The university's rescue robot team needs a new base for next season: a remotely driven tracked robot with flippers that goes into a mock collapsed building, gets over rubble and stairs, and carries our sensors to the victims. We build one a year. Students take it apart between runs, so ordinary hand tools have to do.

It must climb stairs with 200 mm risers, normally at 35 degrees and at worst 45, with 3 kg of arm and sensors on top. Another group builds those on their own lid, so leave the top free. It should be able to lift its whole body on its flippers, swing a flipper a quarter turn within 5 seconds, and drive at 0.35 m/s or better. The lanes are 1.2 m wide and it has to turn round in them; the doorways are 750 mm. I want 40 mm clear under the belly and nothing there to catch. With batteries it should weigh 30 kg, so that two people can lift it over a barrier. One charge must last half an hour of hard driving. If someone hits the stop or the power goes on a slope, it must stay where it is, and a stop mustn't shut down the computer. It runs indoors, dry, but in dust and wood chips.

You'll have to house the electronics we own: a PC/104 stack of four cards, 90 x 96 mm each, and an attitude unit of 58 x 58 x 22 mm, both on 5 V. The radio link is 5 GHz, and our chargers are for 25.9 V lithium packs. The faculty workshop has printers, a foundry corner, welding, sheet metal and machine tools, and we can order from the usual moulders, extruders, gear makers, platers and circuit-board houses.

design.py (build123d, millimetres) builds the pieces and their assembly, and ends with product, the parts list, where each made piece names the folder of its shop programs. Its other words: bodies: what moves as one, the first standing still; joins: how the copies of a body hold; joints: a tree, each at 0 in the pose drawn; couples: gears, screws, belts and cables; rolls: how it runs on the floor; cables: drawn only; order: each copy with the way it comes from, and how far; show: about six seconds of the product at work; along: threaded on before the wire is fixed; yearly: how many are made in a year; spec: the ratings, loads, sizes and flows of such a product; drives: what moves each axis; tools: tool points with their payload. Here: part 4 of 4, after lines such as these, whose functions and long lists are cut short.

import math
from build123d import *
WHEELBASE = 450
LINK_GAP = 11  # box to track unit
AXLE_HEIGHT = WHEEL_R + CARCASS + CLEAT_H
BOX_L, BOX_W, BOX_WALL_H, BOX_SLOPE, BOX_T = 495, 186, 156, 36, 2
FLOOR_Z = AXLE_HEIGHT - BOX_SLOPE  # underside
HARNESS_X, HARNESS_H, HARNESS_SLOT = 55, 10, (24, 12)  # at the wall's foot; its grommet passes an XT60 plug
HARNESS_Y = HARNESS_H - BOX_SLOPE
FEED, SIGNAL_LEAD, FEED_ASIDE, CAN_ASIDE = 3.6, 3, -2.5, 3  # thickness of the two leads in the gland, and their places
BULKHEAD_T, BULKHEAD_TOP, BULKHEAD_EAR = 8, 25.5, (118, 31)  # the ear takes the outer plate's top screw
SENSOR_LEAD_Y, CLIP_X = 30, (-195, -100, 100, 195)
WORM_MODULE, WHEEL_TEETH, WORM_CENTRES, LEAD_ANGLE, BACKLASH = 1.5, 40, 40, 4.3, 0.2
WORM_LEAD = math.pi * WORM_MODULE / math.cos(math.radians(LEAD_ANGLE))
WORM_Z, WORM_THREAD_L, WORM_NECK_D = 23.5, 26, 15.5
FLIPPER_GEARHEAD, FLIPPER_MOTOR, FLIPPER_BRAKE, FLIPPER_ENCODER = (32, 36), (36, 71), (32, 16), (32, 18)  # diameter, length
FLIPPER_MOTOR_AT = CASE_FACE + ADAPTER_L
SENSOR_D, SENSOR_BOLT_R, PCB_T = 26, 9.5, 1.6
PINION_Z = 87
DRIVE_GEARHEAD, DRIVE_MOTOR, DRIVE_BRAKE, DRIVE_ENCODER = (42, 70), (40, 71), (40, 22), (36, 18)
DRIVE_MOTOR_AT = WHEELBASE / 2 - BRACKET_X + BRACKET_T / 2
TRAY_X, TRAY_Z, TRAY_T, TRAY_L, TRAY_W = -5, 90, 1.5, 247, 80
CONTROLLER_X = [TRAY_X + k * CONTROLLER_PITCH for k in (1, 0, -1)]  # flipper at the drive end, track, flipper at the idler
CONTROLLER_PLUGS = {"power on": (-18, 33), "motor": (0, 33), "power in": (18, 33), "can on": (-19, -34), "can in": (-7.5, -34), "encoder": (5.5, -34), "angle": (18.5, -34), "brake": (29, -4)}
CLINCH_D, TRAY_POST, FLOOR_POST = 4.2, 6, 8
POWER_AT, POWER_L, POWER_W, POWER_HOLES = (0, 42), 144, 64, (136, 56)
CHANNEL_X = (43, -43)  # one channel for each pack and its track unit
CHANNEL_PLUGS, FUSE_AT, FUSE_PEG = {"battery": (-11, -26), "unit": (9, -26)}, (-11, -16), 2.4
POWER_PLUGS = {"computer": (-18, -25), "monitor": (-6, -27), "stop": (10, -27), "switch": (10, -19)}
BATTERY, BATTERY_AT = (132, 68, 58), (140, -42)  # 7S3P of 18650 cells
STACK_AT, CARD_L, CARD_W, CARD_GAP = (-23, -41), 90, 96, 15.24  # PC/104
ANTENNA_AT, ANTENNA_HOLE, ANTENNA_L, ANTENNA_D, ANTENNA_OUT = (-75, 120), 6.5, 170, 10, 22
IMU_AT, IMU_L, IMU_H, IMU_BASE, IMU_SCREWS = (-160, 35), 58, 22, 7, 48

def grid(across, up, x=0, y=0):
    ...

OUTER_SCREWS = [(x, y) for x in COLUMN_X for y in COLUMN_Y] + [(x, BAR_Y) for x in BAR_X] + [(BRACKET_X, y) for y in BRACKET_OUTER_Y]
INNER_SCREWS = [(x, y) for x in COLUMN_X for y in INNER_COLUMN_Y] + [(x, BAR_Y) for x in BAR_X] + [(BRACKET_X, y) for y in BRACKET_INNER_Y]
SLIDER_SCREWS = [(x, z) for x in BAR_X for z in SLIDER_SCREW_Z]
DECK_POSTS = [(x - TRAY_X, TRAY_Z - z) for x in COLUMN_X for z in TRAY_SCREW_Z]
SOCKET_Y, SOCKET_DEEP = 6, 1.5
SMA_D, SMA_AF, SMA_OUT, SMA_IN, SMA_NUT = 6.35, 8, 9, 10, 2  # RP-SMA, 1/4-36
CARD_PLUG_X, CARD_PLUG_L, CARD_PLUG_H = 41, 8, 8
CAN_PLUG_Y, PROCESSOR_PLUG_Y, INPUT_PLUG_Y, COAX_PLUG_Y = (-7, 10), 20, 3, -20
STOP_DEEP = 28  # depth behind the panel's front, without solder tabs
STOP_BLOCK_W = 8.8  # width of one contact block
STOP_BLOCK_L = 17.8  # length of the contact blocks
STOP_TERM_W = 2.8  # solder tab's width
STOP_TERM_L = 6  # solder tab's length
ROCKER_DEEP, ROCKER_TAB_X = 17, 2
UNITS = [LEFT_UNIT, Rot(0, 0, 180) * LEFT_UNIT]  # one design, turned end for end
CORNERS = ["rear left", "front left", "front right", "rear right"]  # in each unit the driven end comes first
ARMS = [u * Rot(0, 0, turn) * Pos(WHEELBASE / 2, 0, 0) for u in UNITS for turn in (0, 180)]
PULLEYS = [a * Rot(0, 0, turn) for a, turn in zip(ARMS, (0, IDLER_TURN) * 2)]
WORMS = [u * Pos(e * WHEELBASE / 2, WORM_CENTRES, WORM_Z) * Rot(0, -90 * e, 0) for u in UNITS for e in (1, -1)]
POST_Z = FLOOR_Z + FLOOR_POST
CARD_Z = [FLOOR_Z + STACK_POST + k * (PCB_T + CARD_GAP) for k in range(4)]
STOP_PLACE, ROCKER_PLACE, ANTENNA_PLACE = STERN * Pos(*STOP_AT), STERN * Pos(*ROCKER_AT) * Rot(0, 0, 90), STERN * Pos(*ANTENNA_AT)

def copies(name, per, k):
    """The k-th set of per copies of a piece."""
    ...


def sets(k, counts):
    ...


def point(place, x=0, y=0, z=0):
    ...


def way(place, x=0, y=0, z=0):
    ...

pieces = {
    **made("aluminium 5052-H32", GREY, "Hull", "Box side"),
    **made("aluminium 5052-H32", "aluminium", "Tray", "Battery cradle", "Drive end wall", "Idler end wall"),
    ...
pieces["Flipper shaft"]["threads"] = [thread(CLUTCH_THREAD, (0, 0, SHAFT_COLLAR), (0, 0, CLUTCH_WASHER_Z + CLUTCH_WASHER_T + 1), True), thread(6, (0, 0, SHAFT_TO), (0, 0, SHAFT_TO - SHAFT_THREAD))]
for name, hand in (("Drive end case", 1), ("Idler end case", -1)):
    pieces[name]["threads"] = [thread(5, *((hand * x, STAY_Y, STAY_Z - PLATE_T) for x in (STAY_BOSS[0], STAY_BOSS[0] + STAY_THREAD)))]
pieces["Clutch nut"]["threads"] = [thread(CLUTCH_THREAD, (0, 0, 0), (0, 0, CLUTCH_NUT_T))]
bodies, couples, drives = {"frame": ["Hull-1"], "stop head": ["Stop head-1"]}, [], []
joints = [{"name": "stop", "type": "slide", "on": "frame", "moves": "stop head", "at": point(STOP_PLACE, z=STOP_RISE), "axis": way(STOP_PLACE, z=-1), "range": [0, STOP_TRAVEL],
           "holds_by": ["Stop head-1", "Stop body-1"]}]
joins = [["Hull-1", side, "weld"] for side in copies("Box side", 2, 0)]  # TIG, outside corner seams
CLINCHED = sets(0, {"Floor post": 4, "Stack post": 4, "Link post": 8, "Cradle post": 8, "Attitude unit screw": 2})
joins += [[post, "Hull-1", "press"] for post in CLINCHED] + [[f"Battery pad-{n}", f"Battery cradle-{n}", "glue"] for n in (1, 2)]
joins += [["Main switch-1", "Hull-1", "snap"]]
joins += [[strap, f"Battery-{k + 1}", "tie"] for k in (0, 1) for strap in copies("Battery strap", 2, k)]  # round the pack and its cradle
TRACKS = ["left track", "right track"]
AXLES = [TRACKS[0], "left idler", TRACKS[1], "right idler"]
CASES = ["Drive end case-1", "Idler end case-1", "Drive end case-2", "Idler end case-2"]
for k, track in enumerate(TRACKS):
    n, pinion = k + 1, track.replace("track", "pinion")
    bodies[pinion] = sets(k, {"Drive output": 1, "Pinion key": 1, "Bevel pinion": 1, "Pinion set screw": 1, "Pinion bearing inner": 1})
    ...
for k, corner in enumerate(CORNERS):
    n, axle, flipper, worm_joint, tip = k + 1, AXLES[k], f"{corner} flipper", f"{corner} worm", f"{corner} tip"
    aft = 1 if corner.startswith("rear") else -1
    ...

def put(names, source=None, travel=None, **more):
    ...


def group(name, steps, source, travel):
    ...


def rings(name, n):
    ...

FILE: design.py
ABOVE, BELOW = [0, 0, 1], [0, 0, -1]


def axle_module(k):
    n, name = k + 1, CORNERS[k]
    out, back, tipward, motorward = way(ARMS[k], z=1), way(ARMS[k], z=-1), way(ARMS[k], x=1), way(ARMS[k], x=-1)
    bevel = [] if k % 2 else [put(f"Gear case-{k // 2 + 1}", out, 140), put(f"Bevel wheel-{k // 2 + 1}", out, 100), put(f"Gear case lid-{k // 2 + 1}", out, 90)]
    return [
        put(CASES[k]), put(rings("Worm", 2 * n - 1), motorward, 80),
        *group(f"{name} shaft", [put(f"Flipper shaft-{n}"), put(f"Magnet holder-{n}", back, 15), put(f"Magnet-{n}", back, 10),
                                 *(put(f"{piece}-{n}", out, 210) for piece in ("Worm wheel", "Clutch washer", "Clutch spring", "Clutch nut"))], out, 45),
        put(f"Worm-{n}", motorward, 75, lead=round(WORM_LEAD, 3), at=point(WORMS[k])), put(rings("Worm", 2 * n), motorward, 25), put(f"Worm shim-{n}", motorward, 15),
        *group(f"{name} gearmotor", [put(sets(k, {"Flipper gearhead": 1, "Flipper motor": 1, "Flipper brake": 1, "Flipper encoder": 1, "Flipper output": 1})), put(f"Motor adapter-{n}", tipward, 30),
                                     put(copies("Gearhead screw", 4, k), tipward, 30)], motorward, 30),
        put(copies("Adapter screw", 4, k), motorward, 150), put(copies("Worm set screw", 2, k), ABOVE, 25),
        *group(f"{name} cover", [put(f"Case cover-{n}"), put(rings("Axle", n), out, 15)], out, 190), put(copies("Cover screw", 4, k), out, 20),
        put(f"Nose shoe-{n}", out, 35), put(copies("Shoe screw", 2, k), out, 35), put(f"Stay-{n}", motorward, 35), put(f"Stay nut-{n}", motorward, 55), put(f"Stay washer-{n}", motorward, 50),
        *group(f"{name} axle", [put(f"Hollow axle-{n}"), put(f"Shaft bush-{2 * n - 1}", back, 25), put(f"Shaft bush-{2 * n}", out, 25), put(copies("Axle key", 3, k)[:2], way(PULLEYS[k], x=1), 15),
                                put(f"Track wheel-{2 * n - 1}", back, 35), *bevel, put(f"Track wheel-{2 * n}", out, 90),
                                *([put(copies("Bevel screw", 6, k // 2), out, 25)] if bevel else [])], out, 190)]


def flipper_steps(k):
    n, name = k + 1, CORNERS[k]
    out, back, tipward, rootward = way(ARMS[k], z=1), way(ARMS[k], z=-1), way(ARMS[k], x=1), way(ARMS[k], x=-1)
    tip = [put(f"Tip axle-{n}"), put(rings("Tip", 2 * n), back, 25), put(f"Tip pulley-{n}", out, 60), put(rings("Tip", 2 * n - 1), out, 25)]
    tip += [put(f"Tip sleeve-{2 * n - 1}", out, 15), put(f"Tip sleeve-{2 * n}", back, 15), put(f"Clamp plate-{2 * n}", back, 15),
            *group(f"{name} guide", [put(f"Guide frame-{n}"), put(copies("Flipper spacer", 6, k), back, 45)], out, 15), put(f"Clamp plate-{2 * n - 1}", out, 15)]
    tip += [put(f"Cheek-{2 * n}", back, 15), put(f"Bridge-{n}", out, 60), put(f"Cheek-{2 * n - 1}", out, 15)]
    frame = [put(f"Flipper inner plate-{n}"),
             *group(f"{name} flipper bearing", [put(f"Bearing housing-{n + 4}"), put(rings("Axle", n + 8), back, 15)], out, 15), put(copies("Flipper housing screw", 4, k), back, 15),
             *group(f"{name} tip pulley", tip, out, 65), put(copies("Spacer screw", 6, 2 * k + 1) + copies("Tip screw", 4, 2 * k + 1), back, 15),
             put(f"Tension screw-{n}", rootward, 45)]
    return [put(f"Short ring-{n}", out, 85), *group(f"{name} flipper frame", frame, out, 80), put(f"Long ring-{n}", out, 70), put(f"Axle key-{3 * n}", way(PULLEYS[k], x=1), 15),
            put(f"Root pulley-{n}", out, 70), put(f"Circlip-{n}", out, 35), put(f"Flipper belt-{n}", out, 75), put(f"Hub key-{n}", tipward, 12),
            *group(f"{name} outer plate", [put(f"Flipper outer plate-{n}"), put(f"Flipper hub-{n}", out, 25), put(copies("Hub screw", 6, k), back, 15)], out, 30),
            put(copies("Spacer screw", 6, 2 * k) + copies("Tip screw", 4, 2 * k), out, 15), put(f"End cap-{n}", out, 10), put(f"End screw-{n}", out, 20)]


def track_unit(k):
    n, name, u = k + 1, TRACKS[k], UNITS[k]
    out, back, ahead, behind = way(u, z=1), way(u, z=-1), way(u, x=1), way(u, x=-1)
    drive = [put(sets(k, {"Drive gearhead": 1, "Drive motor": 1, "Drive brake": 1, "Drive encoder": 1, "Drive output": 1})), put(f"Drive bracket-{n}", ahead, 40),
             put(copies("Drive motor screw", 4, k), ahead, 20), put(f"Pinion key-{n}", out, 12),
             *group(f"{name} pinion", [put(f"Bevel pinion-{n}"), put(rings("Pinion", n), behind, 25), put(f"Pinion carrier-{n}", behind, 25)], ahead, 35),
             put(copies("Carrier screw", 2, k), ahead, 50), put(f"Pinion set screw-{n}", ABOVE, 60)]
    steps = [put(f"Inner plate-{n}"), put([f"Gland-{n}", f"Gland seal-{n}"], out, 15), put(f"Plate grommet-{n}", back, 15), put(copies("Link dowel", 2, k), back, 15), put(copies("Body link", 2, k), back, 15),
             put(copies("Link screw", 4, k), out, 20), put(copies("Cable clip", len(CLIP_X), k), back, 10),
             put(sets(k, {"Bulkhead": 3, "Stay bulkhead": 1, "Cross bar": 4}), out, 15), put(f"Drive end wall-{n}", ahead, 10), put(f"Idler end wall-{n}", behind, 10),
             *group(f"{name} drive", drive, ahead, 200),
             put(copies("Inner plate screw", len(INNER_SCREWS), k), back, 20),
             *group(f"{name} drive end", axle_module(2 * k), ahead, 280), put(copies("Case screw", 6, k), back, 20), put(copies("Gear case screw", 4, k), ahead, 20),
             *group(f"{name} idler end", axle_module(2 * k + 1), behind, 280), put(copies("Take-up washer", 6, k), back, 10),
             put(copies("Take-up screw", 6, k), back, 20),
             put(copies("Angle sensor", 2, k), back, 15), put(copies("Sensor screw", 4, k), back, 15),
             *group(f"{name} tray", [put(f"Tray-{n}"), put(copies("Tray post", 12, k), BELOW, 12)], ABOVE, 50), put(copies("Deck post", len(DECK_POSTS), k), ABOVE, 50),
             put(copies("Motor controller", 3, k), ABOVE, 45), put(copies("Controller screw", 12, k), ABOVE, 40),
             put(f"Outer plate-{n}", out, 90), put(copies("Outer plate screw", len(OUTER_SCREWS), k), out, 20)]
    for end in (2 * k, 2 * k + 1):
        steps += group(f"{CORNERS[end]} outer bearing", [put(f"Bearing housing-{end + 1}"), put(rings("Axle", end + 5), back, 15)], out, 95)
    steps += [put(copies("Housing washer", 8, k), out, 10), put(copies("Housing screw", 8, k), out, 15)]
    steps += [put(f"Jack block-{n}", out, 10), put(copies("Jack block screw", 2, k), out, 15), put(f"Jack screw-{n}", ahead, 20),
              put(f"Deck-{n}", ABOVE, 15), put(copies("Deck screw", len(DECK_POSTS), k), ABOVE, 15)]
    steps += [put(f"Belt slider-{n}", BELOW, 20), put(copies("Slider screw", len(SLIDER_SCREWS), k), BELOW, 25), put(f"Main belt-{n}", in_place="wound")]  # laid round and pinned
    return steps + flipper_steps(2 * k) + flipper_steps(2 * k + 1)


ASTERN, INBOARD = [1, 0, 0], [-1, 0, 0]
order = [put("Hull-1"), put("Box side-1", [0, -1, 0], 20), put("Box side-2", [0, 1, 0], 20), put(CLINCHED, BELOW, 25),
         put("Box grommet-1", [0, -1, 0], 12), put("Box grommet-2", [0, 1, 0], 12), put("Attitude unit-1", ABOVE, 200), put(copies("Attitude unit nut", 2, 0), ABOVE, 200),
         put(["Stop body-1", "Stop head-1"], ASTERN, 15), put("Stop nut-1", INBOARD, 15), put("Stop contacts-1", INBOARD, 15), put("Main switch-1", ASTERN, 25),
         put("Antenna socket-1", INBOARD, 15), put("Antenna nut-1", ASTERN, 15), put("Antenna-1", ASTERN, 15),
         *group("left track unit", track_unit(0), [0, -1, 0], 200), *group("right track unit", track_unit(1), [0, 1, 0], 200),
         *(put(copies("Lap screw", 2, k), way(u, x=1), 30) for k, u in enumerate(UNITS)), put(copies("Floor screw", 8, 0), ABOVE, 200),
         put("Power board-1", ABOVE, 200), put(copies("Power board screw", 4, 0), ABOVE, 200)]
for k, name in enumerate(("CAN card-1", "Radio card-1", "Video card-1")):
    order += [put(name, ABOVE, 200), put(copies("Card post", 4, k), ABOVE, 200)]
order += [put(["Processor card-1", "Processor cooler-1"], ABOVE, 200), put(copies("Card screw", 4, 0), ABOVE, 200),
          put(copies("Battery cradle", 2, 0), ABOVE, 200), put(copies("Cradle screw", 8, 0), ABOVE, 200), put(copies("Battery pad", 2, 0), ABOVE, 200),
          put(copies("Battery", 2, 0), ABOVE, 200), put(copies("Battery strap", 4, 0), in_place="threaded")]

# ---- cables
# Rails
#   Two 24 V drive rails, one for each track unit, 12.8 A rated and 19.4 A peak. Each has its own 25.9 V, 30 A pack, 20 A fuse, 30 A relay and soft-start transistors;
#     the packs are never joined. Every power lead is 1.5 mm2 or more; the XT30 plugs in a unit bear 15 A for good and 30 A at peak.
#     One contact of the stop button drops the relays, the other the transistors. The computer reads each relay's output, and so finds a welded contact.
#     A dropped relay ties its rail to ground through 1 ohm, so that coasting motors can't keep their brakes open.
#     A suppressor diode clamps what the motors feed back. Battery sockets have pins and unit sockets sleeves, so they can't be mixed up.
#   5 V computer rail: converter on the power board, fed from either pack through a diode, a 3 A fuse and the main switch; 4 A for a load of 3.1 A. It stays on when the stop is pressed.
#   12 V, 5 V and 3.3 V on each motor controller: its own regulators on the drive rail, 0.2 A.
# Loads
#   Track motors, 6 A rated and 10 A peak: the middle controller of their unit, by the motor lead.
#   Track brakes, 0.25 A: that controller's brake output, by the brake lead. Their springs close them at a stop, a blown fuse or a pack's cut-out;
#     if one unit falls silent on the bus, the other brakes too.
#   Flipper motors, 3 A rated and 4.3 A peak: the controller at their end of the unit, by the motor lead.
#   Flipper brakes, 0.15 A: the same controller's brake output, by the brake lead. It opens them only while the flipper turns.
#   Motor encoders and flipper angle sensors: their motor's controller, by the encoder lead and the angle lead.
#   Motor controllers: power and CAN pass from one to the next; the last of each unit ends the bus with 120 ohm. Each has a suppressor array at its CAN sockets.
#     Brake, CAN and encoder leads end in XH plugs of two, three and four poles and the angle lead in a PH plug, so none fits another's socket.
#   Stop button, four wires, and main switch, two: power board. Relay monitor: processor card's inputs. Attitude unit: processor card, RS-232 with 5 V.
#   Antenna: radio card, by its pigtail. The cards and the processor's fan take 5 V from the stack's bus. Cameras come with the arm, and plug into the video card.
POWER_LEAD, SMALL_LEAD, ANGLE_LEAD, WIRE = 3, 3.6, 2.4, 1.8  # FEED is flat twin 2.5 mm2, POWER_LEAD flat twin 1.5 mm2
BEND = 3.2  # radius, in diameters
FEED_X, CAN_X = HARNESS_X + FEED_ASIDE, HARNESS_X + CAN_ASIDE
RISER_Z = 46  # between the flipper motors and the tray
LOW_Y, MIDDLE_Y, HIGH_Y, TOP_Y = 53.5, 57, 60.5, 64.2  # levels under the deck; a power lead bends only above its XT30 plug, 18 over the board
BOARD_Y, POWER_Z, HARNESS_Z = BULKHEAD_TOP + TRAY_POST + PCB_T, POST_Z + PCB_T, FLOOR_Z + HARNESS_H
FLIPPER_SOCKET_X = WHEELBASE / 2 - FLIPPER_MOTOR_AT - FLIPPER_GEARHEAD[1] - FLIPPER_MOTOR[1] - FLIPPER_BRAKE[1] - FLIPPER_ENCODER[1] + SOCKET_DEEP
BRAKE_X = WHEELBASE / 2 - DRIVE_MOTOR_AT - DRIVE_GEARHEAD[1] - DRIVE_MOTOR[1] - DRIVE_BRAKE[1] / 2
DRIVE_SOCKET_X = BRAKE_X - DRIVE_BRAKE[1] / 2 - DRIVE_ENCODER[1] + SOCKET_DEEP


def lead(d, colour, *corners):
    """A cable along straight runs, bent at each corner."""
    corners = [Vector(c) for c in corners]
    ways = [(b - a).normalized() for a, b in zip(corners, corners[1:])]
    through = [(corners[0], ways[0])]
    for corner, before, after in zip(corners[1:], ways, ways[1:]):
        reach = BEND * d * math.tan(math.radians(before.get_angle(after)) / 2)
        through += [(corner - before * reach, before), (corner + after * reach, after)] if reach > 0.01 else []
    through.append((corners[-1], ways[-1]))
    return {"d": d, "finish": f"{colour} rubber", "through": [["frame", [round(v, 2) for v in at], [round(v, 3) for v in to]] for at, to in through]}


def plug(board, name, height):
    """Up from a controller's socket."""
    x, z = CONTROLLER_X[board] + CONTROLLER_PLUGS[name][0], TRAY_Z - CONTROLLER_PLUGS[name][1]
    return [(x, BOARD_Y, z), (x, height, z)]


def power_plug(name, z, aside=0):
    return POWER_AT[0] + POWER_PLUGS[name][0] + aside, POWER_AT[1] + POWER_PLUGS[name][1], z


def channel_plug(k, name, height):
    """Up from an XT60 socket of the power board."""
    x, y = POWER_AT[0] + CHANNEL_X[k] + CHANNEL_PLUGS[name][0], POWER_AT[1] + CHANNEL_PLUGS[name][1]
    return [(x, y, POWER_Z), (x, y, height)]


def card_plug(side, y, card, out=0, up=CARD_PLUG_H):
    return STACK_AT[0] + side * (CARD_PLUG_X + out), STACK_AT[1] + y, CARD_Z[card] + PCB_T + up


def unit_cables(u, feed, can):
    def run(d, colour, *corners, start=()):
        return lead(d, colour, *start, *[point(u, *c) for c in corners])

    found = [run(FEED, "black", (FEED_X, HARNESS_Y, RISER_Z), (FEED_X, TOP_Y, RISER_Z), *plug(0, "power in", TOP_Y)[::-1], start=feed),
             run(SIGNAL_LEAD, "grey", (CAN_X, HARNESS_Y, RISER_Z), (CAN_X + 8, MIDDLE_Y, RISER_Z), *plug(0, "can in", MIDDLE_Y)[::-1], start=can)]
    for board in (0, 1):
        a, b = plug(board, "can on", TOP_Y), plug(board + 1, "can in", TOP_Y)
        found += [run(POWER_LEAD, "red", *plug(board, "power on", TOP_Y), *plug(board + 1, "power in", TOP_Y)[::-1]), run(SIGNAL_LEAD, "grey", *a, *b[::-1])]
    for board, end in ((0, 1), (2, -1)):
        socket, low, high, lane = end * FLIPPER_SOCKET_X, WORM_CENTRES - SOCKET_Y, WORM_CENTRES + SOCKET_Y, 5 + 1.5 * end
        brake = end * 49 - 2.5  # clear of the risers and the deck posts
        found += [run(POWER_LEAD, "black", *plug(board, "motor", HIGH_Y), (CONTROLLER_X[board], HIGH_Y, WORM_Z), (end * 14, HIGH_Y, WORM_Z), (end * 14, low, WORM_Z), (socket, low, WORM_Z)),
                  run(SIGNAL_LEAD, "grey", *plug(board, "encoder", LOW_Y), (end * 30 - 1, LOW_Y, TRAY_Z - 10), (end * 30 - 1, high, RISER_Z + 6), (end * 15.5, high, RISER_Z - 8),
                      (end * 15.5, high, WORM_Z), (socket, high, WORM_Z)),
                  run(ANGLE_LEAD, "blue", *plug(board, "brake", LOW_Y), (brake, LOW_Y, TRAY_Z - 16), (brake, WORM_CENTRES, RISER_Z), (brake, WORM_CENTRES, WORM_Z + FLIPPER_BRAKE[0] / 2)),
                  run(ANGLE_LEAD, "grey", *plug(board, "angle", HIGH_Y), (lane, HIGH_Y, TRAY_Z + 15 - 15 * (end > 0)), (lane, HIGH_Y, WORM_Z), (end * 1.4, SENSOR_LEAD_Y, WORM_Z),
                      (end * 1.4, SENSOR_LEAD_Y, -LINK_GAP / 2), (end * WHEELBASE / 2, SENSOR_LEAD_Y, -LINK_GAP / 2), (end * WHEELBASE / 2, 4, -3))]
    return found + [run(POWER_LEAD, "black", *plug(1, "motor", HIGH_Y), (-20, HIGH_Y, RISER_Z - 2), (-68, HIGH_Y, RISER_Z - 2), (-68, -SOCKET_Y, RISER_Z), (-68, -SOCKET_Y, PINION_Z),
                        (DRIVE_SOCKET_X, -SOCKET_Y, PINION_Z)),
                    run(SIGNAL_LEAD, "grey", *plug(1, "encoder", MIDDLE_Y), (-57, MIDDLE_Y, TRAY_Z - 15), (-57, MIDDLE_Y, RISER_Z), (-57, SOCKET_Y, RISER_Z), (-57, SOCKET_Y, PINION_Z),
                        (DRIVE_SOCKET_X, SOCKET_Y, PINION_Z)),
                    run(ANGLE_LEAD, "blue", *plug(1, "brake", LOW_Y), (BRAKE_X, LOW_Y, RISER_Z - 5), (BRAKE_X, 0, RISER_Z - 5), (BRAKE_X, 0, PINION_Z - DRIVE_BRAKE[0] / 2))]


def side_plug(y, card):
    return card_plug(1, y, card, CARD_PLUG_L / 2, CARD_PLUG_H / 2)


CAN_LEFT, CAN_RIGHT, COAX, SUPPLY, INPUTS = *(side_plug(y, 0) for y in CAN_PLUG_Y), side_plug(COAX_PLUG_Y, 1), side_plug(PROCESSOR_PLUG_Y, 3), side_plug(INPUT_PLUG_Y, 3)
ON_BOARD, OVER_BOARD, OVER_PLUGS, OVER_STACK = 65, 89, 96, 136  # levels in the box
cables = unit_cables(UNITS[0], [*channel_plug(0, "unit", OVER_PLUGS), (FEED_X, -10, OVER_PLUGS), (FEED_X, -35, HARNESS_Z)], [CAN_LEFT, (CAN_X + 2, *CAN_LEFT[1:]), (CAN_X, -74, HARNESS_Z)])
cables += unit_cables(UNITS[1], [*channel_plug(1, "unit", OVER_PLUGS), (-68, 30, OVER_PLUGS), (-68, 30, ON_BOARD), (-68, 68, ON_BOARD), (-FEED_X, 83, HARNESS_Z)],
                      [CAN_RIGHT, (42, *CAN_RIGHT[1:]), (42, -5, OVER_BOARD), (42, 36, OVER_BOARD), (-72, 36, OVER_BOARD), (-72, 36, ON_BOARD), (-72, 71, ON_BOARD), (-CAN_X, 85, HARNESS_Z)])
for k, end in enumerate((1, -1)):
    socket, x = channel_plug(k, "battery", OVER_PLUGS + 6), end * (BATTERY_AT[0] - BATTERY[0] / 2 + 16)
    cables.append(lead(FEED, "red", *socket, (x, *socket[1][1:]), (x, BATTERY_AT[1] + BATTERY[1] / 2, socket[1][2])))
STOP_TABS = [point(STOP_PLACE, x, y, -STOP_DEEP - STOP_TERM_L) for x, y in grid(STOP_BLOCK_W, STOP_BLOCK_L - 1.6 * STOP_TERM_W)]
ROCKER_TABS = [point(ROCKER_PLACE, side * ROCKER_TAB_X, 0, -ROCKER_DEEP) for side in (1, -1)]
for name, colour, tabs, level, early in (("stop", "yellow", STOP_TABS, OVER_STACK - 12, 0), ("switch", "red", ROCKER_TABS, OVER_STACK - 8, -14)):
    for pin, (x, y, z) in enumerate(tabs):
        aside = 2.5 * (pin - (len(tabs) - 1) / 2)
        cables.append(lead(WIRE, colour, (x, y, z), (power_plug(name, z, aside)[0] + early, y, z), power_plug(name, level, aside), power_plug(name, POWER_Z, aside)))
SERIAL, IMU_PLUG = card_plug(-1, PROCESSOR_PLUG_Y, 3), (IMU_AT[0] + IMU_L / 2 + 3, IMU_AT[1], FLOOR_Z + BOX_T + IMU_H / 2)
cables += [lead(SMALL_LEAD, "black", SUPPLY, (36, *SUPPLY[1:]), (36, 40, 106), power_plug("computer", 104), power_plug("computer", POWER_Z)),
           lead(ANGLE_LEAD, "grey", INPUTS, (42, *INPUTS[1:]), (42, 10, 110), (12, 10, 108), power_plug("monitor", OVER_PLUGS), power_plug("monitor", POWER_Z)),
           lead(SIGNAL_LEAD, "grey", SERIAL, (*SERIAL[:2], OVER_STACK), (SERIAL[0] - 2, 4, OVER_STACK), (IMU_PLUG[0] + 16, *IMU_PLUG[1:]), IMU_PLUG),
           lead(WIRE, "black", point(ANTENNA_PLACE, z=-SMA_IN), (228, *ANTENNA_AT), (214, -85, 110), (50, -85, COAX[2]), (36, *COAX[1:]), COAX)]

FLIPPERS = [f"{corner} flipper" for corner in CORNERS]
product = {
    "name": "Four-flipper tracked rescue robot",
    "yearly": 1,  # a university team builds one for each season
    "pieces": pieces, "bodies": bodies, "joins": joins, "joints": joints, "couples": couples, "drives": drives, "cables": cables, "order": order,
    "rolls": {"along": [-1, 0, 0], "wheels": [[axle, f"Track wheel-{2 * k + 2}"] for k, axle in enumerate(AXLES) if axle in TRACKS]},
    "tools": [{"on": "Hull-1", "at": [0, 0, AXLE_HEIGHT + BOX_WALL_H], "payload_kg": 3}],
    "show": [{"move": {FLIPPERS[1]: 45, FLIPPERS[2]: 45}, "seconds": 1.3},
             {"move": {"roll": 400}, "seconds": 1.5},
             {"move": {FLIPPERS[1]: 90, FLIPPERS[2]: 90, FLIPPERS[0]: 180, FLIPPERS[3]: 180}, "seconds": 2},
             {"move": {"roll": 0, **{f: 0 for f in FLIPPERS}}, "seconds": 2}],
    "spec": {"size": [1148, 654, 241], "grams": 30000, "volts": 25.9, "watts": 615},
}
